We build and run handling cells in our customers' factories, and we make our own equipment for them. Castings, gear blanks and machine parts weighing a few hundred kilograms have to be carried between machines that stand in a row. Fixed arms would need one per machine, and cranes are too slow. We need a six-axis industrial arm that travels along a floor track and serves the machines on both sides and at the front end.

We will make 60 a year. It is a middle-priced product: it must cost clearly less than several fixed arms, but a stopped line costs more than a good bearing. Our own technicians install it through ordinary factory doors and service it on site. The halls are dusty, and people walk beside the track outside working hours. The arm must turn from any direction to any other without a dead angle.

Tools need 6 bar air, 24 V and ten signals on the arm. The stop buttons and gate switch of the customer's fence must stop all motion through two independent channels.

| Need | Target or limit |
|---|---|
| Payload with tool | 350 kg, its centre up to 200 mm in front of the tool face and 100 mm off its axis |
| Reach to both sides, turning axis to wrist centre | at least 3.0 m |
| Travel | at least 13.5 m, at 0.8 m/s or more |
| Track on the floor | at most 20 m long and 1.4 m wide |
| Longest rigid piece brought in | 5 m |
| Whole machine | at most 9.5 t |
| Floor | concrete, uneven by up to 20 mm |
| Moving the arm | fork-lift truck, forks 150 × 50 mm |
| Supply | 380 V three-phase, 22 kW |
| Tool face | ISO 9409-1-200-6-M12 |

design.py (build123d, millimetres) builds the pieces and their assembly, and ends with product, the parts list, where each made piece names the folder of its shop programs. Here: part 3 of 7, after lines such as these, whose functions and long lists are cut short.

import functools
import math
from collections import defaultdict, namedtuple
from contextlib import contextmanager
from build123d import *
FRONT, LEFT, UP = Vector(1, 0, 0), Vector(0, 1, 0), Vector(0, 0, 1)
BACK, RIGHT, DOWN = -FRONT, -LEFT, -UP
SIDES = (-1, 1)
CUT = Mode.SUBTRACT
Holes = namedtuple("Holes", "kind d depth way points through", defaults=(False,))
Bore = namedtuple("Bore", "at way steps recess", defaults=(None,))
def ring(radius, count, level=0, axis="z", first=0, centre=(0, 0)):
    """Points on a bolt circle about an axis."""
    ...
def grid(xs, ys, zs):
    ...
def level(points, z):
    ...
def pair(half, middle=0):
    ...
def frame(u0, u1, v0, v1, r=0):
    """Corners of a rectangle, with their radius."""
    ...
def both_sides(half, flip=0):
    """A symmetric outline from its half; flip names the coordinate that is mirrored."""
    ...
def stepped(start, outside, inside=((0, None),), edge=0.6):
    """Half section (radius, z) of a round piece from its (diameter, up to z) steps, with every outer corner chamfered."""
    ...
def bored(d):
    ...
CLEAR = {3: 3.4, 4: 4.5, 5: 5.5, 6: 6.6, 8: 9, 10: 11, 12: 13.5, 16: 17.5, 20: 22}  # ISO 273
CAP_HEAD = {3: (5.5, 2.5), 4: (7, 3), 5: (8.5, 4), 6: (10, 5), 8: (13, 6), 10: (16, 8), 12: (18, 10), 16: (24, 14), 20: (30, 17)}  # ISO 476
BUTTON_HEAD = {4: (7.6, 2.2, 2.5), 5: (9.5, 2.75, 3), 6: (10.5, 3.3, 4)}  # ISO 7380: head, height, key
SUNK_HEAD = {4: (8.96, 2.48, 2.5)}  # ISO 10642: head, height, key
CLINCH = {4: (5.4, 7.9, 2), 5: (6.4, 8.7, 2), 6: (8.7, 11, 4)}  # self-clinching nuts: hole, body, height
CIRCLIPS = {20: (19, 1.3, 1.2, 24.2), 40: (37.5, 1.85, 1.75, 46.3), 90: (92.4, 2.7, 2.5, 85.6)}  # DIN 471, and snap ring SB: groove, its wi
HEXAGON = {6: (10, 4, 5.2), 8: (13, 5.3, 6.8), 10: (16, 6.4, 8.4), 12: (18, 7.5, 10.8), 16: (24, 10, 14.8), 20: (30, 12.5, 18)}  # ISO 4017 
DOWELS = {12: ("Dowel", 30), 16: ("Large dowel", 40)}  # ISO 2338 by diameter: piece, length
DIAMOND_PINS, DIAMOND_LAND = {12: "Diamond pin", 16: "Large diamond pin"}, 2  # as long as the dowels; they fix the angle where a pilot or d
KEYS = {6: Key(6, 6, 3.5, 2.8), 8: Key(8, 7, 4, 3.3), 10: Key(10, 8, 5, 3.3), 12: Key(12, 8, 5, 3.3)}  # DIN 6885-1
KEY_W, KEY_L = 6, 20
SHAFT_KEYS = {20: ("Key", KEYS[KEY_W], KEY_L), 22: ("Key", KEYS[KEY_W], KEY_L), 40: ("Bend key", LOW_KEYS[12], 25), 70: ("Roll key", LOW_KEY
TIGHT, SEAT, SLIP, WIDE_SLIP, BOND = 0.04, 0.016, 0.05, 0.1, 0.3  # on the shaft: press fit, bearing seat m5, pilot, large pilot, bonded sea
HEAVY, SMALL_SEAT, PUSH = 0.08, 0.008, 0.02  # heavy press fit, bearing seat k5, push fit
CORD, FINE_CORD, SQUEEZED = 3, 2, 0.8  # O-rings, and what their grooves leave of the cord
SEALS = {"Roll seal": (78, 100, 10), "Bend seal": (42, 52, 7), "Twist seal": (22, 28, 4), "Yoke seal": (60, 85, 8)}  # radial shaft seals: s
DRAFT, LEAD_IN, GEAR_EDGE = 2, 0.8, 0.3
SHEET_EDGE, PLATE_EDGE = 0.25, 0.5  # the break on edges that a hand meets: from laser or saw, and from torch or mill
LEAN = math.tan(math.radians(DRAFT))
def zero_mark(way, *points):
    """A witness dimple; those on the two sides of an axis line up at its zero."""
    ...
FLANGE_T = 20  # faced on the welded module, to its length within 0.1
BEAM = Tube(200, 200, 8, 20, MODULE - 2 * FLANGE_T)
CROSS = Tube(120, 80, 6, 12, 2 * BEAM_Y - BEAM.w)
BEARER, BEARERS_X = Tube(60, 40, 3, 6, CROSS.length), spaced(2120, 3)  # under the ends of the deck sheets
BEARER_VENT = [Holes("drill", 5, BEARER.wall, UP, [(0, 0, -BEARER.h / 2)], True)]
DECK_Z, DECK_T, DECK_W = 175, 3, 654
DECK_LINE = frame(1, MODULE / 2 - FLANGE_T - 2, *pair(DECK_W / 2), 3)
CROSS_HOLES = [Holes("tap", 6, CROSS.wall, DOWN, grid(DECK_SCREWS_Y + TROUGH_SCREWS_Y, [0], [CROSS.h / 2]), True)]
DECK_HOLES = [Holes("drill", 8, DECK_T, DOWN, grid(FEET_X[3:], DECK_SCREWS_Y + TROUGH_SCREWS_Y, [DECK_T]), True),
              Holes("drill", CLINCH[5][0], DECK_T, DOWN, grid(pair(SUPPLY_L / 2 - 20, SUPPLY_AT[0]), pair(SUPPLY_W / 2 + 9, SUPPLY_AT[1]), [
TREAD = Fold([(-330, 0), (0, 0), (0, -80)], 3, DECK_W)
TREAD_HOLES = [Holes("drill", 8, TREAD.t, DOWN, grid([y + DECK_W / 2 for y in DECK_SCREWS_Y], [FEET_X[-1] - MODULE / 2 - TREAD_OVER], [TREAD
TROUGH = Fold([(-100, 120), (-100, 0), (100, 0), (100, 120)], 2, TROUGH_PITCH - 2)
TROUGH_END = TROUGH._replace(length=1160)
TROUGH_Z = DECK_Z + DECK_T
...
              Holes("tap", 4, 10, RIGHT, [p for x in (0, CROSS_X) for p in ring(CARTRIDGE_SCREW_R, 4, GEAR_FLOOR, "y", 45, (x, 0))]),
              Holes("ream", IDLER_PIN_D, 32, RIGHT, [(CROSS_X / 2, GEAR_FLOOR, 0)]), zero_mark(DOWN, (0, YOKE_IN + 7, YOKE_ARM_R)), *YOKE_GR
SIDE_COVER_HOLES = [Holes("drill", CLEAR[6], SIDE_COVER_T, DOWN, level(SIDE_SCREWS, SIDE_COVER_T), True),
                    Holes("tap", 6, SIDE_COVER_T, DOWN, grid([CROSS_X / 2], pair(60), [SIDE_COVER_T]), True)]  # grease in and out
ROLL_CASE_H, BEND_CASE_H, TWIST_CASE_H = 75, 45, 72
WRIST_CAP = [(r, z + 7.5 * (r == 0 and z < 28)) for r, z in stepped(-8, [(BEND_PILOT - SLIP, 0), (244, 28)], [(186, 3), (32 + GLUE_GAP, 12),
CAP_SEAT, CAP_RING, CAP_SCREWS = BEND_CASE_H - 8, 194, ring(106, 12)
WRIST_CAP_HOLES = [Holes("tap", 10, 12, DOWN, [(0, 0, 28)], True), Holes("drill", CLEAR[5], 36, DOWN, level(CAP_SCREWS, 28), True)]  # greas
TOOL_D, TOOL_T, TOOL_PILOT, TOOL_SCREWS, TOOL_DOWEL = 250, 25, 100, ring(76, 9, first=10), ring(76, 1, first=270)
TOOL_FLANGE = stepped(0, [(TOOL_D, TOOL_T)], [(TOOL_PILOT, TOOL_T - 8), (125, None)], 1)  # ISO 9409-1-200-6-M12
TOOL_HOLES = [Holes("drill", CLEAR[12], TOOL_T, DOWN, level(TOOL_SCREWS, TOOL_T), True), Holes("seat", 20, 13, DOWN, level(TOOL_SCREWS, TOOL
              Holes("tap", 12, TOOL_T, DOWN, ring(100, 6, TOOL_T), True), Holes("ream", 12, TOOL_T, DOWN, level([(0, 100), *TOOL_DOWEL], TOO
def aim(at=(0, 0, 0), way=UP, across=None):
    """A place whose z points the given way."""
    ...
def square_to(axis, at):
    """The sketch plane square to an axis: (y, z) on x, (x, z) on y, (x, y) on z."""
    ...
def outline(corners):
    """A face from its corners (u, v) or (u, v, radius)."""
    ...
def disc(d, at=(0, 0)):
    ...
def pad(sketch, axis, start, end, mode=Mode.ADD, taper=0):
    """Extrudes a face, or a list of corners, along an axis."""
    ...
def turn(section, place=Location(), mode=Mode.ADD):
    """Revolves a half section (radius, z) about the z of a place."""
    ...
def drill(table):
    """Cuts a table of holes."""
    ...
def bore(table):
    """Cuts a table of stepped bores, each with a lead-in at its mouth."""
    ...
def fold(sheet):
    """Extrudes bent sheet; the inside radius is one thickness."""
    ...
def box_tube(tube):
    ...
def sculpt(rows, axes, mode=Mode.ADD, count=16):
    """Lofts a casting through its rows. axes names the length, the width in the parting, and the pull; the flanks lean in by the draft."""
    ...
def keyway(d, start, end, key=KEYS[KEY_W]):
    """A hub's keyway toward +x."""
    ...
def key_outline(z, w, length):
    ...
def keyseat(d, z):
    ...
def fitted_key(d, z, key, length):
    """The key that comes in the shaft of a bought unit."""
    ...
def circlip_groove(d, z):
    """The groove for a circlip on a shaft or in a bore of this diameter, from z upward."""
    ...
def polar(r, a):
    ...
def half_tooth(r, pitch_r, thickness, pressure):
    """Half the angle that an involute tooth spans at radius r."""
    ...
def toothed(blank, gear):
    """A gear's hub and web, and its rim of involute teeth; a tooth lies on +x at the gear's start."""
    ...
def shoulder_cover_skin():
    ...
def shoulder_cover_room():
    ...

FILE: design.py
def make_shoulder_cover():
    with BuildPart() as cover:
        add(shoulder_cover_skin())
        add(shoulder_cover_room(), mode=CUT)
        bore(SHOULDER_COVER_BORES)
        drill(SHOULDER_COVER_HOLES)
    return cover.part


def hub_disc(side, length_axis):
    """The flange that a shoulder reducer drives; its back has draft to both sides of the parting."""
    r = HUB_D / 2 + 1
    section = [(-r, side * HUB_Y), (r, side * HUB_Y), (r, side * (122 + r * LEAN)), (0, side * 122), (-r, side * (122 + r * LEAN))]
    with BuildPart() as hub:
        pad(disc(HUB_D), "y", side * 120, side * HUB_Y)
        pad(section if length_axis == "z" else [p[::-1] for p in section], length_axis, -r, r, Mode.INTERSECT)
    return hub.part


def crank_hollow(radius):
    add(aim(CRANK_HOLLOW_AT, UP, BACK) * Solid.make_sphere(radius), mode=CUT)


@functools.cache
def lower_arm_skin():
    with BuildPart() as skin:
        sculpt(LOWER_ROWS, "zyx", count=20)
        turn(frame(0, SCOOP_R, -40, 480), Pos(SCOOP_AT) * Rot(0, -SCOOP_LEAN, 0) * Pos(SCOOP_R, 0, 0), CUT)  # scoop for the folded forearm
        crank_hollow(CRANK_HOLLOW_R)
        loft([square_to("x", x) * outline(frame(-108 + k, 58 - k, 125 + 2 * k, 250 - k, 12)) for x, k in [(222, 0), (255, 10)]])  # stop pad
        for y in pair(140):
            pad(disc(40, (y, 635)), "x", 200, 232, taper=12)
        for x, y, z in BACK_STOPS:
            pad(disc(62, (y, z)), "x", x + 14, x, taper=12)
        add(hub_disc(-1, "z"))
        pad((disc(HUB_D - 8) & outline(frame(-125, HUB_D, -40, HUB_D))).face(), "y", -140, -105)
        pad(disc(210), "y", 26, LEG_Y)
        turn([(0, -EAR_OUT), (EAR_R, -EAR_OUT, 12), (EAR_R, EAR_OUT, 12), (0, EAR_OUT)], aim((0, 0, LOWER_ARM), LEFT))
    return skin.part


@functools.cache
def lower_arm_room():
    with BuildPart() as room:
        sculpt(LOWER_ROOM, "zyx", count=11)
        pad(disc(210), "y", 26, LEG_Y, CUT)
        crank_hollow(CRANK_HOLLOW_R + LOWER_WALL)
        pad(frame(*pair(EAR_IN), EAR_ROOT, LOWER_ARM + 160, 30), "x", -200, 200)
        for opening in (disc(76, HARNESS_PORT), HARNESS_NOTCH, LEVER_SLOT):
            pad(opening, "x", -180, -50)
    return room.part


def make_lower_arm():
    with BuildPart() as arm:
        add(lower_arm_skin())
        add(lower_arm_room(), mode=CUT)
        bore(LOWER_BORES)
        drill(LOWER_HOLES)
    return arm.part


def eye(at, half):
    """A round boss along y with a rounded rim."""
    turn([(0, -half), (EYE_R, -half, 4), (EYE_R, half, 4), (0, half)], aim(at, LEFT))


WEIGHT_SEAT = frame(-1125, -925, -66, 66, 66)


@functools.cache
def crank_skin():
    with BuildPart() as skin:
        sculpt(CRANK_ROWS, "xyz")
        add(hub_disc(1, "x"))
        turn([(0, CRANK_BOSS_Y), (165, CRANK_BOSS_Y, 10), (190, 140), (0, 140)], aim(way=LEFT))
        eye((-CRANK, 0, 0), FORK_OUT)
        pad(WEIGHT_SEAT, "y", *pair(FORK_OUT))
        pad(frame(120, 205, 100, 160, 10), "z", 0, 165, taper=DRAFT)  # lug on the hub
    return skin.part


@functools.cache
def crank_room():
    fork = [(x - CRANK, z, r) for x, z, r in both_sides([(78, -100, 0), (78, -4, 30), (310, 100, 0)])]
    with BuildPart() as room:
        sculpt(CRANK_ROOM, "xyz")
        pad(frame(*pair(42), *pair(38), 14), "x", -1090, -850)
        for shift in pair(42):
            pad([(x + shift, z, r) for x, z, r in fork], "y", *pair(HUB_Y), CUT)
        pad(disc(40, (0, -24)), "x", -1160, -600)  # joins the cores
        turn(frame(58, 122, CRANK_BOSS_Y - 30, HUB_Y - 32, 10), aim(way=LEFT))
        pad(fork, "y", *pair(FORK_IN))
    return room.part


def make_crank():
    with BuildPart() as crank:
        add(crank_skin())
        add(crank_room(), mode=CUT)
        bore(CRANK_BORES)
        drill(CRANK_HOLES)
    return crank.part


@functools.cache
def link_skin():
    with BuildPart() as skin:
        sculpt(LINK_ROWS, "zyx", count=30)
        eye((0, 0, 0), EYE_HALF)
        eye((0, 0, LOWER_ARM), FORK_OUT)
    return skin.part


@functools.cache
def link_room():
    with BuildPart() as room:
        pad([(x, z + LOWER_ARM, r) for x, z, r in [(0, -158, 12), (90, -353, 0), (90, 100, 0), (-90, 100, 0), (-90, -353, 0)]], "y", *pair(FORK_IN))
    return room.part


def make_link():
    with BuildPart() as link:
        add(link_skin())
        add(link_room(), mode=CUT)
        bore(LINK_BORES)
        drill(LINK_HOLES)
    return link.part

@functools.cache
def elbow_skin():
    with BuildPart() as case:
        pad(CASE_LINE, "x", CASE_REAR, CASE_FRONT + 20)
        pad(both_sides([(CASE_REAR, -220), (CASE_FRONT - 30, -220), (CASE_FRONT + 20, -60)], 1), "z", 0, 500, Mode.INTERSECT)
        pad([(0, 112), (220, 112 + 220 * LEAN), (220, 420 - 220 * LEAN), (0, 420), (-220, 420 - 220 * LEAN), (-220, 112 + 220 * LEAN)], "x", CASE_REAR, 0, Mode.INTERSECT)
        pad([(CASE_FRONT - 40, 422), (CASE_FRONT + 22, 385), (CASE_FRONT + 22, 422)], "y", -220, 220, CUT)
    with BuildPart() as skin:
        sculpt(ELBOW_ROWS, "xzy", count=20)
        add(case.part)
        for s in SIDES:
            pad(LUG_SIDE, "y", 0, s * (LUG_Y - 8), taper=DRAFT)
            pad(disc(170), "y", s * (LUG_Y - 12), s * LUG_Y, taper=20)
            pad(ELBOW_PAD, "y", s * 120, s * 138, taper=15)
            for boss in ELBOW_BOSSES:
                pad(disc(36, boss), "y", s * 132, s * LUG_Y, taper=15)
        sculpt(LEVER_ROWS, "xzy", count=10)
        for s in SIDES:
            pad(disc(2 * EYE_R, (-CRANK, 0)), "y", 0, s * EYE_HALF, taper=DRAFT)
        turn([(0, 0), (SPLICE_D / 2, 0), (SPLICE_D / 2, SPLICE_T, 5), (116, SPLICE_T + 30), (0, SPLICE_T + 30)], aim((SPLICE_X, 0, ELBOW_RISE), BACK))
    return skin.part


@functools.cache
def elbow_room():
    with BuildPart() as room:
        sculpt(ELBOW_ROOM, "xzy")
        pad(CASE_ROOM, "x", CASE_REAR - 10, BULKHEAD)
        pad(both_sides([(140, 138, 15), (190, 180, 15), (190, 304, 15), (120, 366, 15)]), "x", BULKHEAD + 28, CASE_FRONT - 38)
        pad(disc(BULKHEAD_BOSS[0], (0, ELBOW_RISE)), "x", BULKHEAD + BULKHEAD_SEAL, BULKHEAD + BULKHEAD_BOSS[1], CUT)
        pad(disc(90, (0, ELBOW_RISE)), "x", BULKHEAD - 5, BULKHEAD + 40)
        pad(frame(*pair(119), 68, 170, 15), "x", *pair(92))
        for s in SIDES:
            pad(LUG_POCKET, "y", *[s * y for y in LUG_POCKET_Y])
    return room.part


def duct_line(over=0):
    return frame(*pair(DUCT_W / 2 + over, DUCT_X), *pair(DUCT_H / 2 + over, DUCT_Z), 20 + over)


@functools.cache
def elbow_arch():
    with BuildPart() as arch:
        pad(frame(*pair(82), -230, ARCH_Z, 70), "x", ARCH_X, 260)
        sculpt(LEVER_ROOM, "xzy", count=10)
        pad(duct_line(), "y", *pair(90))
    return arch.part


def make_elbow_housing():
    with BuildPart() as housing:
        add(elbow_skin())
        add(elbow_room(), mode=CUT)
        add(elbow_arch(), mode=CUT)
        pad(LEVER_REST, "y", *pair(EYE_HALF), CUT)
        bore(ELBOW_BORES)
        drill(ELBOW_HOLES)
    return housing.part


@functools.cache
def hood_skin():
    with BuildPart() as skin:
        pad(HOOD_LINE, "z", 0, HOOD_L, taper=1.2)
        fillet(skin.edges().group_by(Axis.Z)[-1], 8)
    return skin.part


@functools.cache
def hood_room():
    with BuildPart() as room:
        pad(HOOD_ROOM, "z", -10, HOOD_L - HOOD_WALL, taper=1.2)
        fillet(room.edges().group_by(Axis.Z)[-1].filter_by_position(Axis.Y, 100, 500), 8)
    return room.part


def make_hood():
    with BuildPart() as hood:
        add(hood_skin())
        add(hood_room(), mode=CUT)
        drill(HOOD_HOLES)
    return hood.part


@functools.cache
def forearm_pads():
    with BuildPart() as pads:
        for s in SIDES:
            pad(FOREARM_PAD, "x", s * 118, s * 131, taper=15)
    return pads.part


def make_forearm():
    spigot = (SPLICE_PILOT - 2 * WIDE_SLIP) / 2
    with BuildPart() as forearm:
        turn([(spigot - LEAD_IN, -8), (spigot, LEAD_IN - 8), (spigot, 0), *FOREARM_SKIN, *FOREARM_ROOM])
        add(forearm_pads())
        bore(FOREARM_BORES)
        drill(FOREARM_HOLES)
    return forearm.part


@functools.cache
def wrist_skin():
    face = WRIST_REAR + WRIST_FLANGE_T
    with BuildPart() as skin:
        turn([(0, WRIST_REAR), (WRIST_FLANGE_D / 2, WRIST_REAR), (WRIST_FLANGE_D / 2, face), (90, face), (90, face + 8, 5), (NECK_D / 2, face + 50, 40), (NECK_D / 2, -40), (0, -40)], aim(way=FRONT))
        turn([(0, -DRUM_HALF), (DRUM_D / 2 - 2, -DRUM_HALF), (DRUM_D / 2, 0), (DRUM_D / 2 - 2, DRUM_HALF), (0, DRUM_HALF)], aim(way=LEFT))
    return skin.part


@functools.cache
def wrist_room():
    with BuildPart() as room:
        turn([(0, -DRUM_HALF + 24), (67, -DRUM_HALF + 24), (67, 46, 8), (0, 46)], aim(way=LEFT))
        turn([(0, -80), (44, -80, 4), (44, 0), (0, 0)], aim(way=FRONT))
    return room.part


def make_wrist_housing():
    with BuildPart() as housing:
        add(wrist_skin())
        chamfer([edge for face in housing.faces().filter_by(GeomType.PLANE) for edge in face.outer_wire().edges()], PLATE_EDGE)
        add(wrist_room(), mode=CUT)
        bore(WRIST_BORES)
        drill(WRIST_HOLES)
    return housing.part


YOKE_RING_LINE = [(-YOKE_RING_D / 2, -YOKE_RING_D / 2, YOKE_RING_D / 2), (62, -YOKE_RING_D / 2, YOKE_RING_D / 2), (178, -56, 0), (178, 56, 0), (62, YOKE_RING_D / 2, YOKE_RING_D / 2), (-YOKE_RING_D / 2, YOKE_RING_D / 2, YOKE_RING_D / 2)]
YOKE_ARM_LINE = frame(-YOKE_ARM_R, CROSS_X + YOKE_ARM_R, *pair(YOKE_ARM_R), YOKE_ARM_R)
GEAR_POCKET_LINE = frame(-GEAR_POCKET_D / 2, CROSS_X + GEAR_POCKET_D / 2, *pair(GEAR_POCKET_D / 2), GEAR_POCKET_D / 2)


@functools.cache
def yoke_skin():
    with BuildPart() as skin:
        pad(YOKE_ARM_LINE, "y", YOKE_IN, YOKE_ARM_Y)
        pad([(0, -110), (120 + 110 * LEAN, -110), (120, 0), (120 + 110 * LEAN, 110), (0, 110)], "x", YOKE_FACE, 260, CUT)  # room for the flange reducer
        turn([(0, 112), (52, 112), (YOKE_FACE_D / 2, 164, 8), (YOKE_FACE_D / 2, YOKE_FACE), (0, YOKE_FACE)], aim(way=FRONT))
        pad(both_sides([(106, -44, 10), (140, -84, 10), (175, -84, 0)], 1), "y", *pair(YOKE_IN))
        pad(YOKE_RING_LINE, "y", YOKE_RING_Y, -YOKE_IN)
    return skin.part


def make_yoke():
    with BuildPart() as yoke:
        add(yoke_skin())
        ring_seat, ring_back, arm_back, cover_seat = (faces.sort_by(SortBy.AREA)[-1].edges() for faces in yoke.faces().filter_by(Plane.XZ).group_by(Axis.Y))
        rims = (ring_back + arm_back).filter_by(lambda edge: (edge @ 0.5).X < 0 or abs((edge @ 0.5).Z) > YOKE_ARM_R - 5)
        flange_rim = yoke.faces().filter_by(Plane.YZ).sort_by(Axis.X)[-1].edges().filter_by(GeomType.CIRCLE)
        chamfer(ring_seat + cover_seat + rims + flange_rim, PLATE_EDGE)
        pad(GEAR_POCKET_LINE, "y", GEAR_FLOOR, YOKE_ARM_Y, CUT)
        pad(disc(GREASE_ROOM[0], (CROSS_X, 0)), "y", -GREASE_ROOM[1], GEAR_FLOOR, CUT)
        bore(YOKE_BORES)
        drill(YOKE_HOLES)
    return yoke.part


# ---- Cut plate, bent sheet and sawn sections

def plate(corners, thickness, holes=(), bores=(), windows=(), edge=0):
    with BuildPart() as piece:
        pad(corners, "z", 0, thickness)
        if edge:
            chamfer(piece.faces().filter_by(Plane.XY).edges(), edge)
        for window in windows:
            pad(window, "z", 0, thickness, CUT)
        if bores:
            bore(bores)
        if holes:
            drill(holes)
    return piece.part


def bent(sheet, holes=(), edge=0):
    with BuildPart() as piece:
        fold(sheet)
        if edge:
            rims = piece.faces().filter_by(Plane.YZ) + piece.faces().filter_by(lambda face: math.isclose(face.area, sheet.t * sheet.length, rel_tol=0.001))
            chamfer(list(dict.fromkeys(rims.edges())), edge)
        if holes:
            drill(holes)
    return piece.part


def hollow_section(tube, holes=()):
    with BuildPart() as piece:
        box_tube(tube)
        if holes:
            drill(holes)
    return piece.part


def round_tube(d, wall, length):
    with BuildPart() as piece:
        with BuildSketch():
            Circle(d / 2)
            Circle(d / 2 - wall, mode=CUT)
        extrude(amount=length)
    return piece.part


def turned(section, holes=()):
    with BuildPart() as piece:
        turn(section)
        if holes:
            drill(holes)
    return piece.part


def make_beam():
    return hollow_section(BEAM, BEAM_HOLES + RUN_OUT_HOLES)


def make_cross_member():
    with BuildPart() as member:
        box_tube(CROSS)
        drill(CROSS_HOLES)
    return member.part


def make_deck_bearer():
    return hollow_section(BEARER, BEARER_VENT)


def make_way_bar():
    with BuildPart() as bar:
        pad(frame(*pair(WAY_W / 2), 0, WAY_T), "x", *WAY_ENDS)
        pad(frame(*WAY_RIB_Y, WAY_T, WAY_T + WAY_RIB), "x", *WAY_ENDS)
        drill(WAY_HOLES + WAY_PLUGS)
    return bar.part


def make_module_flange():
    return plate(FLANGE_LINE, FLANGE_T, FLANGE_HOLES, edge=PLATE_EDGE)


def make_end_plate():
    return plate(END_LINE, END_T, END_HOLES, edge=PLATE_EDGE)


def make_foot():
    return plate(FOOT_LINE, FOOT_T, FOOT_HOLES, edge=PLATE_EDGE)


def make_gusset():
    return plate(GUSSET_LINE, GUSSET_T)


def make_floor_pad():
    return plate(PAD_LINE, PAD_T, PAD_HOLES, edge=SHEET_EDGE)


def make_limit_flag():
    with BuildPart() as flag:
        Box(*CAM_SIZE)
    return flag.part


def make_deck():
    return plate(DECK_LINE, DECK_T, DECK_HOLES, edge=SHEET_EDGE)


def make_tread_plate():
    return bent(TREAD, TREAD_HOLES, SHEET_EDGE)


def make_trough():
    return bent(TROUGH, TROUGH_HOLES, SHEET_EDGE)


def make_trough_end():
    return bent(TROUGH_END, TROUGH_END_HOLES, SHEET_EDGE)


def make_feed_trough():
    return bent(TROUGH, TROUGH_HOLES + FEED_HOLES, SHEET_EDGE)


def make_glide_bar():
    return bent(GLIDE_BAR)


def make_feed_glide_bar():
    return bent(FEED_BAR, FEED_BAR_HOLES)


def make_rail_cover():
    return bent(COVER, COVER_HOLES, SHEET_EDGE)


def make_cover_top():
    return bent(LID, LID_HOLES, SHEET_EDGE)


def make_carriage_plate():
    with BuildPart() as carriage:
        pad(CARRIAGE_LINE, "z", -LANE_DEPTH, CARRIAGE_T)
        for at, d in CARRIAGE_WINDOWS:
            pad(disc(d, at), "z", -LANE_DEPTH, CARRIAGE_T, CUT)
        for s in SIDES:
            pad(frame(CARRIAGE_REAR, CARRIAGE_FRONT, s * LANE_Y, s * CARRIAGE_HALF), "z", -LANE_DEPTH, 0, CUT)
        underside, lanes, top = carriage.edges().filter_by(Plane.XY).group_by(Axis.Z)
        chamfer(underside + top + lanes.filter_by(lambda edge: abs(edge.center().Y) > LANE_Y + 1), PLATE_EDGE)
        drill(CARRIAGE_HOLES)
    return carriage.part


def make_arm_seat():
    return plate(SEAT_LINE, SEAT_T, SEAT_HOLES, edge=PLATE_EDGE)


def make_drive_plate():
    return plate(DRIVE_LINE, DRIVE_T, DRIVE_HOLES, DRIVE_BORES)


def make_pump_bracket():
    return bent(PUMP_BRACKET, PUMP_BRACKET_HOLES, SHEET_EDGE)


def make_chain_bracket():
    return bent(CHAIN_BRACKET, CHAIN_BRACKET_HOLES)


def make_sensor_bracket():
    return plate(SWITCH_LINE, SWITCH_T, SWITCH_HOLES)


def make_shelf_rail():
    return hollow_section(SHELF_RAIL, SHELF_RAIL_HOLES)


def make_shelf_tie():
    return hollow_section(SHELF_TIE, SHELF_VENT)


def make_shelf_leg():
    return hollow_section(SHELF_LEG, SHELF_VENT)


def make_shelf_foot():
    return plate(SHELF_FOOT_LINE, SHELF_FOOT_T, SHELF_FOOT_HOLES)


def make_cabinet_shell():
    return bent(SHELL, SHELL_HOLES)


def make_cabinet_side():
    return plate(CABINET_SIDE_LINE, CABINET_T, edge=SHEET_EDGE)


def make_hinge_side():
    return plate(CABINET_SIDE_LINE, CABINET_T, CABINET_SIDE_HOLES, edge=SHEET_EDGE)


def make_door_rib():
    return bent(DOOR_RIB)


def make_door_catch():
    return bent(DOOR_CATCH)


def make_pendant_hook():
    return bent(PENDANT_HOOK, HOOK_HOLES)


def make_cord_hook():
    return bent(CORD_HOOK, HOOK_HOLES)


def make_cabinet_front():
    return bent(DOOR, DOOR_HOLES, SHEET_EDGE)


def make_operator_panel():
    return plate(PANEL_LINE, PANEL_T, PANEL_HOLES, edge=SHEET_EDGE)


def make_chassis():
    return bent(CHASSIS, CHASSIS_HOLES)


def make_stop_board():
    return plate(frame(*pair(BOARD_W / 2), *pair(BOARD_H / 2)), BOARD_T, [Holes("drill", 3.2, BOARD_T, UP, BOARD_SCREWS, True)])


INLET_WINDOWS = [[(a + x, b + y, r) for x, y, r in POWER_CUTOUT] for a, b, _ in POWER_SOCKETS]


def make_inlet_plate():
    return plate(INLET_LINE, INLET_T, INLET_HOLES, windows=INLET_WINDOWS, edge=SHEET_EDGE)

def make_trailing_stop():
    with BuildPart() as stop:
        pad(frame(*pair(STOP_FOOT[0] / 2), *pair(STOP_FOOT[1] / 2)), "z", 0, STOP_FOOT[2])
        pad(STOP_NOSE_LINE, "z", STOP_FOOT[2], STOP_NOSE[2])
        drill(STOP_HOLES)
    return stop.part


def make_crush_tube():
    return round_tube(*CRUSH_TUBE)


def make_stop_cover():
    return plate(STOP_COVER_LINE, STOP_COVER_T, STOP_COVER_HOLES, windows=[STOP_SLOT], edge=SHEET_EDGE)


def make_swivel_dog():
    with BuildPart() as dog:
        Box(*DOG_SIZE)
        turn(stepped(-DOG_SIZE[2] / 2 - DOG_NOSE_L, [(DOG_NOSE_D, 0)], edge=LEAD_IN), Pos(DOG_NOSE_X, 0, 0))
        drill(DOG_HOLES)
    return dog.part


def make_harness_post():
    return bent(POST, POST_HOLES)


def make_fork_pocket():
    with BuildPart() as pocket:
        box_tube(POCKET)
        chamfer(pocket.faces().filter_by(Plane.YZ).edges(), SHEET_EDGE)
    return pocket.part


def make_pocket_hanger():
    return plate(HANGER_LINE, HANGER_T, HANGER_HOLES)


def make_counterweight():
    return plate(WEIGHT_LINE, WEIGHT_T, WEIGHT_HOLES, edge=PLATE_EDGE)


def make_motor_plate():
    return plate(MOTOR_PLATE_LINE, MOTOR_PLATE_T, MOTOR_PLATE_HOLES, MOTOR_PLATE_BORES, edge=PLATE_EDGE)


SPACER_LINE = frame(*pair(SMALL.square / 2), *pair(SMALL.square / 2), 12)


def make_motor_spacer():
    with BuildPart() as spacer:
        pad(SPACER_LINE, "z", 0, SPACER_H)
        turn(stepped(-SPACER_SPIGOT, [(SMALL.pilot - WIDE_SLIP, 2)], edge=LEAD_IN))
        bore(SPACER_BORES)
        drill(SPACER_HOLES)
    return spacer.part


def make_gear_cover():
    return plate(YOKE_ARM_LINE, SIDE_COVER_T, SIDE_COVER_HOLES, edge=SHEET_EDGE)


def make_bearing_retainer():
    return plate(disc(RETAINER_D), RETAINER_T, RETAINER_HOLES)


def make_keeper():
    return plate(disc(KEEPER_D), KEEPER_T, KEEPER_HOLES)


# ---- Balancers

def make_can_tube():
    return round_tube(CAN_D, CAN_WALL, CAN_L)


def make_can_head():
    return turned(CAN_HEAD, CAN_HEAD_HOLES)


def make_can_lug():
    with BuildPart() as lug:
        pad(LUG_LINE, "z", 0, LUG_T)
        bore(LUG_BORES)
        circlip_groove(90, LUG_CLIP_Z)
    return lug.part


def make_pivot_cap():
    return turned(stepped(-5, [(90 + HEAVY, 0), (96, 3), (88, 13)], [(84, 11), (0, None)], 1))


def make_can_ring():
    return turned(CAN_RING, CAN_RING_HOLES)


def make_can_peg():
    return plate(disc(PEG_D), PEG_L)


def make_can_cap():
    return turned(CAN_CAP, CAN_CAP_HOLES)


def make_rod_guide():
    return turned(ROD_GUIDE)


def make_rod_bush():
    return turned(stepped(0, [ROD_BUSH], bored(ROD_D)))


def make_balancer_rod():
    with BuildPart() as rod:
        turn(ROD)
        for z in (0, ROD_L):
            turn(frame(ROD_RELIEF / 2, ROD_D, z, z + ROD_RUNOUT), mode=CUT)
    return rod.part


def make_spring_plate():
    return turned(SPRING_PLATE)


def make_outer_spring():
    return round_tube(*OUTER_SPRING[:2], SPRING_FITTED)


def make_inner_spring():
    return round_tube(*INNER_SPRING[:2], INNER_FITTED)


# ---- Pins, shafts and other turned pieces

def make_cable_tube():
    return turned(CABLE_TUBE, CABLE_TUBE_HOLES)


def make_hub_pin():
    return turned(HUB_PIN)


def make_link_pin():
    return turned(LINK_PIN, LINK_PIN_HOLES)


def make_link_collar():
    return turned(LINK_COLLAR)


def make_trunnion():
    return turned(TRUNNION, TRUNNION_HOLES)


def make_anchor_pin():
    return turned(ANCHOR_PIN, ANCHOR_PIN_HOLES)


def keyed_shaft(section, d, seats, clip=None):
    with BuildPart() as shaft:
        turn(section)
        if clip:
            circlip_groove(d, clip)
        for z in seats:
            keyseat(d, z)
    return shaft.part


def make_roll_stub():
    return keyed_shaft(ROLL_STUB, ROLL_SEAT, [WHEEL_KEY_AT])


def make_roll_tube():
    return round_tube(*ROLL_TUBE)


def make_bend_rear_stub():
    return keyed_shaft(BEND_REAR_STUB, BEND_SEAT, [REAR_NOSE + WHEEL_KEY_AT], REAR_CLIP_Z)


def make_bend_front_stub():
    return keyed_shaft(BEND_FRONT_STUB, BEND_SEAT, [BEVEL_KEY_AT], FRONT_CLIP_Z)


def make_bend_tube():
    return turned([*BEND_SKIN, (BEND_BORE / 2, BEND_TUBE[2]), (BEND_BORE / 2, 0)])


def make_steady_bush():
    return turned(STEADY)


def make_roll_steady():
    return turned(ROLL_STEADY)


def make_twist_shaft():
    return keyed_shaft(stepped(0, [(TWIST_D, TWIST_L)], edge=TWIST_EDGE), TWIST_D, TWIST_KEYS)


def make_cross_shaft():
    return keyed_shaft(CROSS_SHAFT, CROSS_D, CROSS_KEYS, CROSS_CLIP_Y)


def make_coupling():
    with BuildPart() as sleeve:
        turn(COUPLING)
        keyway(TWIST_D, 0, COUPLING_L)
        drill(COUPLING_HOLES)
    return sleeve.part


def make_neck_sleeve():
    return turned(NECK_SLEEVE)


def make_seal_wall():
    return turned(SEAL_WALL)


def make_idler_pin():
    return turned(IDLER_PIN, IDLER_PIN_HOLES)


def make_cartridge():
    with BuildPart() as cartridge:
        turn(CARTRIDGE)
        turn(CARTRIDGE_GROOVE, mode=CUT)
        drill(CARTRIDGE_HOLES)
    return cartridge.part


def make_wrist_cap():
    return turned(WRIST_CAP, WRIST_CAP_HOLES)


def make_tool_flange():
    return turned(TOOL_FLANGE, TOOL_HOLES)


# ---- Gears. Those of the arm run in NLGI 00 fluid grease at up to 15 m/s; after hardening a gear-grinding shop grinds their flanks to ISO 1328 grade 5

def keyed_gear(blank, gear, key=KEYS[KEY_W], holes=()):
    with BuildPart() as wheel:
        toothed(blank, gear)
        keyway(2 * min(r for r, _ in blank), 0, max(z for _, z in blank), key)
        if holes:
            drill(holes)
    return wheel.part


def make_track_pinion():
    return keyed_gear(TRACK_PINION_BLANK, TRACK_PINION, GEARBOX_KEY)


def make_swivel_pinion():
    return keyed_gear(SWIVEL_PINION_BLANK, SWIVEL_PINION, LARGE.key, SWIVEL_PINION_HOLES)


def make_centre_gear():
    with BuildPart() as wheel:
        toothed(CENTRE_GEAR_BLANK, CENTRE_GEAR)
        drill(CENTRE_GEAR_HOLES)
    return wheel.part


def make_roll_wheel():
    return keyed_gear(ROLL_WHEEL_BLANK, WRIST_WHEEL, SHAFT_KEYS[ROLL_SEAT][1])


def make_bend_wheel():
    return keyed_gear(BEND_WHEEL_BLANK, WRIST_WHEEL, SHAFT_KEYS[BEND_SEAT][1])


def make_roll_pinion():
    return keyed_gear(ROLL_PINION_BLANK, ROLL_PINION, holes=ROLL_PINION_HOLES)


def make_bend_pinion():
    return keyed_gear(BEND_PINION_BLANK, BEND_PINION, holes=BEND_PINION_HOLES)


def make_side_gear():
    return keyed_gear(SIDE_GEAR_BLANK, SIDE_GEAR)


def make_idler():
    with BuildPart() as wheel:
        toothed(IDLER_BLANK, IDLER)
    return wheel.part


# ---- Bought fasteners and bearings

def hexagon(flats):
    return [p[:2] for p in ring(flats / math.sqrt(3), 6)]


def shank(d, length):
    return [(0, -length), (d / 2 - 0.6, -length), (d / 2, 0.6 - length), (d / 2, 0)]


def make_screw(d, length):
    head, key = CAP_HEAD[d]
    with BuildPart() as screw:
        turn(shank(d, length) + [(head / 2, 0), (head / 2, 0.9 * d), (0.44 * head, d), (0, d)])
        pad(hexagon(key), "z", 0.45 * d, d, CUT)
    return screw.part


def make_button_screw(d, length):
    head, high, key = BUTTON_HEAD[d]
    with BuildPart() as screw:
        turn(shank(d, length) + [(head / 2, 0), (head / 2, 0.2 * high), (0.2 * head + 0.5, high), (0, high)])
        pad(hexagon(key), "z", 0.35 * high, high, CUT)
    return screw.part


def make_sunk_screw(d, length):
    head, high, key = SUNK_HEAD[d]
    with BuildPart() as screw:
        turn(shank(d, length)[:-1] + [(d / 2, -high), (head / 2, 0), (0, 0)])
        pad(hexagon(key), "z", -0.7 * high, 0, CUT)
    return screw.part


def make_bolt(d, length):
    with BuildPart() as bolt:
        turn(shank(d, length) + [(0, 0)])
        pad(hexagon(HEXAGON[d][0]), "z", 0, HEXAGON[d][1])
    return bolt.part


def make_stud(d, length):
    return turned(shank(d, length) + [(0, 0)])


def make_set_screw(d, length):
    with BuildPart() as screw:
        turn(shank(d, length) + [(0, 0)])
        pad(hexagon(d / 2), "z", -0.4 * d, 0, CUT)
    return screw.part


def make_nut(d, flats=None, high=None):
    with BuildPart() as nut:
        pad(hexagon(flats or HEXAGON[d][0]), "z", 0, high or HEXAGON[d][2])
        Hole(d / 2)
    return nut.part


def make_clinch_nut(d):
    hole, body, high = CLINCH[d]
    return turned(stepped(-0.9, [(hole, 0), (body, high)], bored(d), 0))


WASHER_T = 2.5


def make_washer(d):
    return turned(frame((d + 1) / 2, d, 0, WASHER_T))


def make_idler_washer():
    return turned(frame(2.65, 12.5, 0, IDLER_WASHER_T))


def make_shim():
    return turned(frame(CROSS_D / 2 + SLIP, 14, 0, SHIM_T))


def make_thrust_bearing():
    return turned(frame(TWIST_D / 2 + 0.1, 18.25, 0, THRUST_T))


def make_circlip(d):
    floor, _, thickness, edge = CIRCLIPS[d]
    with BuildPart() as clip:
        turn(frame(*sorted((floor / 2, edge / 2)), 0, thickness))
        pad(frame(-d, 0, *pair(d / 10)), "z", 0, thickness, CUT)
    return clip.part


def make_dowel(d, length=None):
    return turned(stepped(0, [(d, length or DOWELS[d][1])], edge=d / 10))


def make_diamond_pin(d):
    """A round shank, and a head that bears on two narrow lands and is free along x."""
    length = DOWELS[d][1]
    with BuildPart() as pin:
        turn(stepped(0, [(d + SEAT, length / 2), (d - SLIP, length)], edge=d / 10))
        for s in SIDES:
            pad([(s * d / 3, 0), *both_sides([(s * DIAMOND_LAND / 2, d / 2), (s * d, d / 2)], 1)], "z", length / 2, length, CUT)
    return pin.part


def make_grease_nipple():
    with BuildPart() as nipple:
        turn(shank(6, 6) + [(0, 0)])
        pad(hexagon(7), "z", 0, 3)
        turn([(0, 1), (2.5, 3), (0, 3)], mode=CUT)
    return nipple.part


def make_eye_bolt():
    with BuildPart() as bolt:
        turn(shank(12, 20.5) + [(15, 0), (15, 5), (9, 11), (0, 11)])
        with Locations(aim((0, 0, 26), LEFT)):
            Torus(21, 6)
    return bolt.part


def make_key(d):
    _, size, length = SHAFT_KEYS[d]
    with BuildPart() as key:
        pad(key_outline(0, size.w, length), "x", 0, size.h)
    return key.part


def make_o_ring(inside, cord):
    with BuildPart() as seal:
        Torus((inside + cord) / 2, cord / 2)
    return seal.part


# Catalogue name, bore, outside, width, and width of the outer ring
BEARINGS = {"Hub bearing": ("sealed spherical roller bearing BS2-2214-2RS", 70, 125, HUB_BEARING_W, HUB_BEARING_W), "Elbow bearing": ("taper roller bearing 33014", 70, 110, 31, 25.5),
            "Link bearing": ("taper roller bearing 32010", 50, 80, 20, 15.5), "Can bearing": ("sealed spherical roller bearing 22210", 50, 90, 23, 23),
            "Roll bearing": ("ball bearing 6014-2RS", 70, 110, 20, 20), "Bend bearing": ("ball bearing 6808-2RS", 40, 52, 7, 7),
            "Neck bearing": ("double-row angular contact bearing 3008-2RS", 40, 68, 21, 21), "Yoke bearing": ("ball bearing 6912-2RS", 60, 85, 13, 13),
            "Cross bearing": ("ball bearing 6004-2RS", 20, 42, 12, 12)}


def raceway(name, play):
    catalogue, d, outside, _, width = BEARINGS[name]
    race = d + 0.45 * (outside - d) + play
    return [(race, width / 2 - 1 - play), (race + 1.5, width / 2 + 1 + play)] * (catalogue.startswith("ball") or name == "Hub bearing") + [(race, width)]


def make_inner_ring(name):
    _, d, _, width, cup = BEARINGS[name]
    steps = raceway(name, 0)
    return turned(stepped(0, [(steps[0][0], cup + 0.05), (steps[0][0] + 6, width)] if cup < width else steps, bored(d)))


def make_outer_ring(name):
    _, _, outside, _, width = BEARINGS[name]
    return turned(stepped(0, [(outside, width)], raceway(name, 0.1)))


def make_sealing_ring(name):
    """Clamped on a taper bearing's cone; its rim runs on the cup's face."""
    _, d, outside, width, cup = BEARINGS[name]
    hole, knee, rim, t = d / 2 + SLIP, raceway(name, 0)[0][0] / 2 + 4, outside / 2 - 2, SEAL_RING_T
    return turned([(hole, width), (knee, width), (rim, cup), (rim + t, cup), (knee + t, width + t), (hole, width + t)])


def make_needle_bearing(shaft, outside, width):
    return turned(stepped(0, [(outside, width)], bored(shaft + 0.03)))  # F6 under the needles


def make_rod_end():
    with BuildPart() as end:
        pad(disc(94), "y", *pair(12))
        pad(disc(52), "z", 48, ROD_END_H)
        pad([(-36, 30), (36, 30), (22, 62), (-22, 62)], "y", *pair(12))
        pad(disc(53.1), "y", *pair(12), CUT)
        pad(disc(ROD_THREAD), "z", ROD_END_H - 36.5, ROD_END_H, CUT)
    return end.part


def make_rod_end_ring():
    return turned(stepped(-14, [(53, 14)], bored(40)))


def make_bevel(module, teeth, mate, face, bore_d, hub_d, front, back, key=KEYS[KEY_W], gap_first=False, holes=()):
    """A catalogue bevel gear about its cone's apex, with its back toward +z."""
    r, cone = module * teeth / 2, math.atan2(teeth, mate)
    distance, virtual = r / math.sin(cone), r / math.cos(cone)
    small = 1 - face / distance

    def heel(rise, size=1.0):
        return ((r + rise * math.cos(cone)) * size, (module * mate / 2 - rise * math.sin(cone)) * size)

    flank = []
    for rise in (module * k for k in (-1.25, -0.6, 0, 0.55, 1.2)):
        radius, z = heel(rise)
        half = half_tooth(virtual + rise, virtual, math.pi * module / 2 - 0.06 * module, math.radians(20)) / math.cos(cone)
        flank.append((radius, math.pi / teeth - half, z))
    gap = [polar(radius, a) + UP * z for radius, a, z in flank] + [polar(radius, -a) + UP * z for radius, a, z in flank[::-1]]
    along = Vector(math.sin(cone), 0, math.cos(cone))
    near, far = ([p * (size * distance / p.dot(along)) for p in gap] for size in (small - 0.01, 1.03))
    tool = Solid(Shell([Face(Wire.make_polygon(corners)) for corners in (near, far, *([near[k - 1], near[k], far[k], far[k - 1]] for k in range(len(gap))))]))
    with BuildPart() as wheel:
        toe = heel(-1.4 * module, small)
        turn([(bore_d / 2, front), (toe[0] - 1, front), toe, heel(module, small), heel(module), heel(-2.6 * module), (hub_d / 2, heel(-2.6 * module)[1] + 2), (hub_d / 2, back), (bore_d / 2, back)])
        keyway(bore_d, front, back, key)
        if holes:
            drill(holes)
        with PolarLocations(0, teeth, 0 if gap_first else 180 / teeth):
            add(tool, mode=CUT)
    return wheel.part


def make_bevel_pinion():
    return make_bevel(BEVEL_MODULE, *BEVEL_TEETH, 16, BEND_SEAT + SEAT - TIGHT, 52, FOREARM - BEND_FRONT + FRONT_NOSE, -NECK_BEARING_X - 21, SHAFT_KEYS[BEND_SEAT][1])


def make_bevel_wheel():
    return make_bevel(BEVEL_MODULE, *BEVEL_TEETH[::-1], 16, 30, 60, 32, 63, KEYS[8])


def make_mitre(bore_d=CROSS_D):
    return make_bevel(MITRE_MODULE, MITRE_TEETH, MITRE_TEETH, 9, bore_d, MITRE_HUB, MITRE_FRONT, MITRE_BACK - SHIM_T, KEYS[KEY_W], bore_d == CROSS_D, MITRE_HOLES)

# ---- Bought servo motors: z points away from the mounting face, the plugs toward -y

def motor_screws(motor):
    return Holes("drill", CLEAR[motor.screw], motor.flange, DOWN, ring(motor.circle / 2, 4, motor.flange, first=45), True)


def make_stator(motor):
    half, corner = motor.square / 2, motor.circle / 2 / math.sqrt(2) - 1.3 * motor.screw
    with BuildPart() as case:
        pad(frame(*pair(half), *pair(half), 10), "z", 0, motor.flange)
        pad(both_sides([(corner - 10, -half + 3, 3), (corner, -corner, 8), (half - 3, 10 - corner, 3), (half - 3, corner - 10, 3), (corner, corner, 8), (corner - 10, half - 3, 3)]), "z", motor.flange, motor.length)
        turn(stepped(-5, [(motor.pilot - SLIP, 2)]))
        pad(frame(*pair(42), motor.length - 62, motor.length - 8, 6), "y", 6 - half, -half - 10)
        for x, d in PLUGS:
            pad(disc(d, (x, motor.length - PLUG_SET)), "y", -half - 10, -half - PLUG_L)
        turn(stepped(-6, [(motor.shaft + 5.1, 24), (0.6 * motor.square, motor.length + 1)], edge=0), mode=CUT)
        drill([motor_screws(motor)])
    return case.part


def make_rotor(motor):
    with BuildPart() as rotor:
        turn(stepped(-motor.reach, [(motor.shaft + SEAT, -6), (motor.shaft + 5, 24.5), (0.6 * motor.square - 1.5, motor.length - 45.5), (24, motor.length + 12)]))
        fitted_key(motor.shaft, -motor.reach / 2 - 5, motor.key, round(0.6 * motor.reach))
    return rotor.part


def make_brake(motor):
    return turned(stepped(motor.length - 45, [(0.6 * motor.square, motor.length)], bored(24.1)))


def make_encoder(motor):
    r = 0.37 * motor.square
    return turned([(13, motor.length), (r, motor.length), (r, motor.length + 10), (r - 10, motor.length + 14), (r - 16, motor.length + motor.cap, 8), (0, motor.length + motor.cap), (0, motor.length + 14), (13, motor.length + 14)])


# ---- Bought reducers: z = 0 is the face that the case is bolted by

def through(d, seat, high, points):
    """Counterbored screw holes in a reducer's case."""
    return [Holes("drill", CLEAR[d], high, DOWN, level(points, high), True), Holes("seat", CAP_HEAD[d][0] + 1.5, seat, DOWN, level(points, high))]


def o_ring_groove(pilot, z):
    turn(frame(pilot / 2 - 0.8 * CORD, pilot / 2 + 1, *pair(0.68 * CORD, z)), mode=CUT)


def face_groove(inside, cord, z):
    """An O-ring's groove in a face that looks away from z = 0."""
    turn(frame(inside / 2 - 0.3 * cord, inside / 2 + cord, z - math.copysign(SQUEEZED * cord, z), z), mode=CUT)


SWIVEL_CASE_HOLES, SWIVEL_CARRIER_HOLES = through(12, 13, SWIVEL_CASE_H, SWIVEL_SCREWS), [Holes("tap", 16, 28, DOWN, level(CARRIER_SCREWS, SWIVEL_TOP))]
SUN_L, GEARBOX_SUN_Z, SHOULDER_SUN_Z = 50, 108.2, -40
SWIVEL_INPUT_TOP = SWIVEL_TOP - TABLE_RECESS + CENTRE_GEAR_Z
SWIVEL_INPUT_HOLES = [Holes("tap", 8, 18, DOWN, level(CENTRE_SCREWS, SWIVEL_INPUT_TOP))]
HUB_FACE = HUB_Y - SHOULDER_SEAT
SHOULDER_CARRIER_HOLES = [Holes("drill", CLEAR[16], SHOULDER_FLANGE - HUB_FACE, DOWN, ring(HUB_SCREW_R, 18, SHOULDER_FLANGE), True), Holes("ream", 12, 16, UP, [(0, HUB_SCREW_R, HUB_FACE)])]
ROLL_FACE = WRIST_REAR - ROLL_X
ROLL_CASE_HOLES = [*through(10, 15, ROLL_CASE_H, ROLL_SCREWS), zero_mark(RIGHT, (0, ROLL_D / 2, ROLL_CASE_H - 6))]
ROLL_CARRIER_HOLES = [Holes("tap", 10, 19, DOWN, ring(WRIST_SCREW_R, 16, ROLL_FACE, first=11.25), True), Holes("ream", 12, 16, DOWN, [(WRIST_SCREW_R, 0, ROLL_FACE)])]
BEND_FACE = YOKE_RING_Y + DRUM_HALF
BEND_CASE_HOLES, BEND_CARRIER_HOLES = through(10, 11, BEND_CASE_H, ring(BEND_SCREW_R, 12, first=15)), [Holes("drill", CLEAR[10], 65, DOWN, ring(DRUM_SCREW_R, 12, BEND_FACE + 65, first=15), True)]
TWIST_FACE = HAND - TOOL_T - YOKE_FACE
TWIST_CASE_HOLES = [*through(12, 13, TWIST_CASE_H, ring(TWIST_SCREW_R, 8, first=22.5)), zero_mark(RIGHT, (0, YOKE_FACE_D / 2 - 2, TWIST_CASE_H - 6))]
TWIST_CARRIER_HOLES = [Holes("tap", 12, 22, DOWN, level(TOOL_SCREWS, TWIST_FACE)), Holes("ream", 12, 16, DOWN, level(TOOL_DOWEL, TWIST_FACE))]


def make_gearbox_case():
    with BuildPart() as case:
        turn(stepped(-15, [(GEARBOX_PILOT - SLIP, 0), (220, GEARBOX_FLANGE), (140, 70), (150, 78), (144, GEARBOX_H - 30)]))
        pad(frame(*pair(LARGE.square / 2), *pair(LARGE.square / 2), 10), "z", GEARBOX_H - 35, GEARBOX_H)
        bore([Bore((0, 0, GEARBOX_H), DOWN, [(LARGE.pilot, 8), (56.1, GEARBOX_H - GEARBOX_SUN_Z - SUN_L - 0.2), (60, GEARBOX_H + 15)])])
        drill(GEARBOX_HOLES)
    return case.part


def make_gearbox_output():
    end = PINION_Z - CARRIAGE_TOP - DRIVE_T
    with BuildPart() as shaft:
        turn(stepped(end, [(GEARBOX_SHAFT + SEAT, end + TRACK_PINION.end), (59.9, 108)]))
        fitted_key(GEARBOX_SHAFT, end + 21, GEARBOX_KEY, 36)
    return shaft.part


def input_gear(start, motor_face):
    """A reducer's sun gear, bored and keyed for the large motor."""
    floor, top = motor_face - LARGE.reach - 2, motor_face - 10
    with BuildPart() as sun:
        turn(stepped(start, [(59.9, start + SUN_L), (56, top)], [(0, floor), (LARGE.shaft + SLIP, None)]))
        keyway(LARGE.shaft, floor, top, LARGE.key)
    return sun.part


def make_gearbox_input():
    return input_gear(GEARBOX_SUN_Z, GEARBOX_H)


def reducer_case(section, holes, pilot, groove):
    with BuildPart() as case:
        turn(section)
        o_ring_groove(pilot, groove)
        drill(holes)
    return case.part


O_RINGS = {"J1": (SWIVEL_PILOT, -8), "Shoulder": (SHOULDER_COVER_PILOT, SHOULDER_FLANGE + 5), "J4": (ROLL_PILOT, -6), "J5": (BEND_PILOT, -8)}  # pilot, and the groove's place on it
FACE_RINGS = {"J1": (320, CORD, SWIVEL_TOP), "Shoulder": (320, CORD, HUB_FACE), "J5": (180, FINE_CORD, BEND_FACE)}  # in the carriers' faces: bore, cord, face
TUBE_RING_Z = -20
CAP_THREADS = [Holes("tap", 5, 11, DOWN, level(CAP_SCREWS, CAP_SEAT))]


def reducer_carrier(section, holes, name):
    with BuildPart() as carrier:
        turn(section)
        face_groove(*FACE_RINGS[name])
        drill(holes)
    return carrier.part


def make_j1_case():
    return reducer_case(stepped(-30, [(SWIVEL_PILOT - WIDE_SLIP, 0), (500, SWIVEL_CASE_H)], [(380, 80), (430, None)]), SWIVEL_CASE_HOLES, *O_RINGS["J1"])


def make_j1_carrier():
    guide, groove = CABLE_TUBE_D + 0.2, CABLE_TUBE_D + 2 * SQUEEZED * CORD  # for the cable tube and its O-ring
    inside = [(guide, TUBE_RING_Z - 2), (groove, TUBE_RING_Z + 2), (guide, 20), (150, None)]
    return reducer_carrier(stepped(-30, [(379.9, 80.2), (SWIVEL_CARRIER - WIDE_SLIP, SWIVEL_TOP)], inside, 0.4), SWIVEL_CARRIER_HOLES, "J1")


def make_j1_input():
    return turned(stepped(20.2, [(149.9, SWIVEL_INPUT_TOP), (CENTRE_BORE - SLIP, SWIVEL_INPUT_TOP + 12)], bored(100)), SWIVEL_INPUT_HOLES)


def make_lip_seal(shaft, outside, start, end, preload=0.06):
    """The lip is drawn free, a little into the shaft that it presses on."""
    lip = min(1.5, (outside - shaft) / 6)
    return turned([(shaft / 2 - preload * (outside - shaft), start), (shaft / 2 + lip, start), (shaft / 2 + lip + 0.5, end - 2), (outside / 2 - 1, end - 2), (outside / 2 - 1, start), (outside / 2, start), (outside / 2, end), (shaft / 2 + 0.5, end)])


def make_shaft_seal(name):
    shaft, outside, width = SEALS[name]
    return make_lip_seal(shaft, outside, 0, width, 0.025)


def make_j1_seal():
    return make_lip_seal(SWIVEL_CARRIER, 430, SWIVEL_CASE_H - 14, SWIVEL_CASE_H)


def make_shoulder_case():
    holes = [Holes("drill", CLEAR[12], SHOULDER_FLANGE, UP, CHEEK_SCREWS, True)]
    return reducer_case(stepped(HUB_FACE + 5, [(SHOULDER_CASE - WIDE_SLIP, 0), (474, SHOULDER_FLANGE), (SHOULDER_COVER_PILOT - WIDE_SLIP, SHOULDER_FLANGE + 10)], [(385, HUB_FACE + 20), (360, None)]), holes, *O_RINGS["Shoulder"])


def make_shoulder_carrier():
    return reducer_carrier(stepped(HUB_FACE - 8, [(HUB_PILOT - SLIP, HUB_FACE), (359.9, SHOULDER_FLANGE)], [(0, SHOULDER_SUN_Z - 0.2), (60, SHOULDER_SUN_Z + SUN_L + 0.2), (56.1, None)]), SHOULDER_CARRIER_HOLES, "Shoulder")


def make_shoulder_input():
    return input_gear(SHOULDER_SUN_Z, SHOULDER_FLANGE + SHOULDER_COVER_H)


def make_shoulder_seal():
    return make_lip_seal(360, 385, HUB_FACE + 5, HUB_FACE + 20)


def make_j4_case():
    return reducer_case(stepped(-12, [(ROLL_PILOT - SLIP, 0), (ROLL_D, ROLL_CASE_H)], [(200, 52), (238, None)]), ROLL_CASE_HOLES, *O_RINGS["J4"])


def make_j4_carrier():
    return turned(stepped(-12, [(199.9, 52.2), (228, ROLL_FACE), (WRIST_PILOT - SLIP, ROLL_FACE + 6)], [(84, -8), (90, 50), (50, None)]), ROLL_CARRIER_HOLES)


def make_j4_input():
    with BuildPart() as sun:
        turn(stepped(-12, [(83.9, -7.8), (89.9, 49.8)], [(ROLL_SEAT + SLIP, 38), (48, None)]))
        keyway(ROLL_SEAT, -12, 38, SHAFT_KEYS[ROLL_SEAT][1])
    return sun.part


def make_j4_seal():
    return make_lip_seal(228, 238, ROLL_CASE_H - 10, ROLL_CASE_H)


def make_j5_case():
    with BuildPart() as case:
        turn(stepped(-20, [(BEND_PILOT - SLIP, 0), (YOKE_RING_D - 4, BEND_CASE_H)], [(202, -10), (190, CAP_SEAT), (BEND_PILOT, None)]))
        o_ring_groove(*O_RINGS["J5"])
        face_groove(CAP_RING, FINE_CORD, CAP_SEAT)
        drill(BEND_CASE_HOLES + CAP_THREADS)
    return case.part


def make_j5_carrier():
    return reducer_carrier(stepped(BEND_FACE - 6, [(DRUM_BORE - SLIP, BEND_FACE), (189.9, BEND_FACE + 65)], [(40, 25), (16, None)]), BEND_CARRIER_HOLES, "J5")


def make_j5_input():
    with BuildPart() as shaft:
        turn(stepped(-73, [(30 + TIGHT, -42), (39.9, 24.8), (15 - SLIP, BEND_CASE_H + 11)]))
        fitted_key(30, -57, KEYS[8], 25)
    return shaft.part


def make_j5_support():
    return turned(stepped(3, [(32, 12)], bored(15)))


def make_j5_seal():
    return make_lip_seal(190, 202, -20, -10)


def make_j6_case():
    return turned(stepped(-5, [(TWIST_PILOT - SLIP, 0), (YOKE_FACE_D - 4, TWIST_CASE_H)], [(70, 3), (32, 10), (176, TWIST_CASE_H - 9), (185, None)]), TWIST_CASE_HOLES)


def make_j6_carrier():
    return turned(stepped(10.2, [(175.9, TWIST_FACE), (TOOL_PILOT - SLIP, TWIST_FACE + 10)], [(32, 48), (0, None)]), TWIST_CARRIER_HOLES)


def make_j6_input():
    with BuildPart() as shaft:
        turn(stepped(MITRE_FRONT - MITRE_BACK, [(CROSS_D + SMALL_SEAT, -SHIM_T), (31.9, 47.8)]))
        fitted_key(CROSS_D, -12, KEYS[KEY_W], KEY_L)
    return shaft.part


def make_j6_seal():
    return make_lip_seal(176, 185, TWIST_CASE_H - 9, TWIST_CASE_H)


# ---- Bought parts of the track

def rail_section(play=0):
    half, top = RAIL_W / 2 + play, RAIL_H + play
    return both_sides([(half, 0), (half, 9 + play), (half - 6, 15), (half - 6, 21), (half, 27 - play), (half, top - 4), (half - 4, top)])


def rail_holes(name):
    start, end = RAIL_SPANS[name]
    points = grid([x for x in RAIL_SCREWS_X if start < x < end], [0], [RAIL_H])
    return [Holes("drill", 14, RAIL_H, DOWN, points, True), Holes("seat", 20, 17, DOWN, points)]


def make_rail(name):
    start, end = RAIL_SPANS[name]
    with BuildPart() as rail:
        pad(rail_section(), "x", start + 0.1, end - 0.1)
        drill(rail_holes(name))
    return rail.part


def make_guide_block():
    with BuildPart() as block:
        pad(frame(*pair(43), 9.5, GUIDE_H - 2), "x", *pair(BLOCK_L / 2))  # with its end caps and wipers
        pad(frame(*pair(BLOCK_W / 2), GUIDE_H - 28, GUIDE_H), "x", *pair(64))
        pad(rail_section(0.05), "x", *pair(BLOCK_L / 2), CUT)
        drill(BLOCK_HOLES)
    return block.part


def make_rack():
    m, flank = TRACK_PINION.module, math.tan(math.radians(20)) / math.cos(math.radians(TRACK_PINION.helix))
    gap = outline(both_sides([(RACK_PITCH / 4 - 1.25 * m * flank, -1.25 * m), (RACK_PITCH / 4 + 1.1 * m * flank, 1.1 * m)]))
    tool = Solid.extrude(gap, Vector(math.tan(math.radians(TRACK_PINION.helix)), 0, 1) * RACK_SIZE)
    with BuildPart() as rack:
        pad(frame(m - RACK_SIZE, m, 0, RACK_SIZE), "x", *pair(RACK_L / 2 - 0.2))
        drill(RACK_HOLES)
        with Locations(*[(k * RACK_PITCH - RACK_L / 2, 0) for k in range(-1, round(RACK_L / RACK_PITCH) + 1)]):
            add(tool, mode=CUT)
    return rack.part


CHAIN_END = (CHAIN_BRACKET_X - CHAIN_BRACKET_HOLES[1].points[0][1], CARRIAGE_TOP + CHAIN_BRACKET_HOLES[1].points[0][2])
CHAIN_LOW = TROUGH_Z + TROUGH.t + CHAIN_H / 2


@functools.cache
def chain_line():
    """The chain's middle in x and z: round the loop, sagging onto the lower run, and up to the carriage."""
    top, sag, end = CHAIN_LOW + 10 + 2 * CHAIN_R, CHAIN_LOW + CHAIN_H, (CHAIN_END[0] - 30, CHAIN_END[1] + CHAIN_H / 2)
    with BuildLine() as line:
        Line((CHAIN_LOOP_X + 4 * CHAIN_LINK, top - 2 * CHAIN_R), (CHAIN_LOOP_X, top - 2 * CHAIN_R))
        CenterArc((CHAIN_LOOP_X, top - CHAIN_R), CHAIN_R, 270, -180)
        Bezier((CHAIN_LOOP_X, top), (CHAIN_LOOP_X + 600, top), (CHAIN_LOOP_X + 1400, sag), (CHAIN_LOOP_X + 2400, sag))
        Line((CHAIN_LOOP_X + 2400, sag), (end[0] - 2200, sag))
        Bezier((end[0] - 2200, sag), (end[0] - 1300, sag), (end[0] - 700, end[1]), (end[0] - 200, end[1]))
        Line((end[0] - 200, end[1]), end)
    return line.wire()
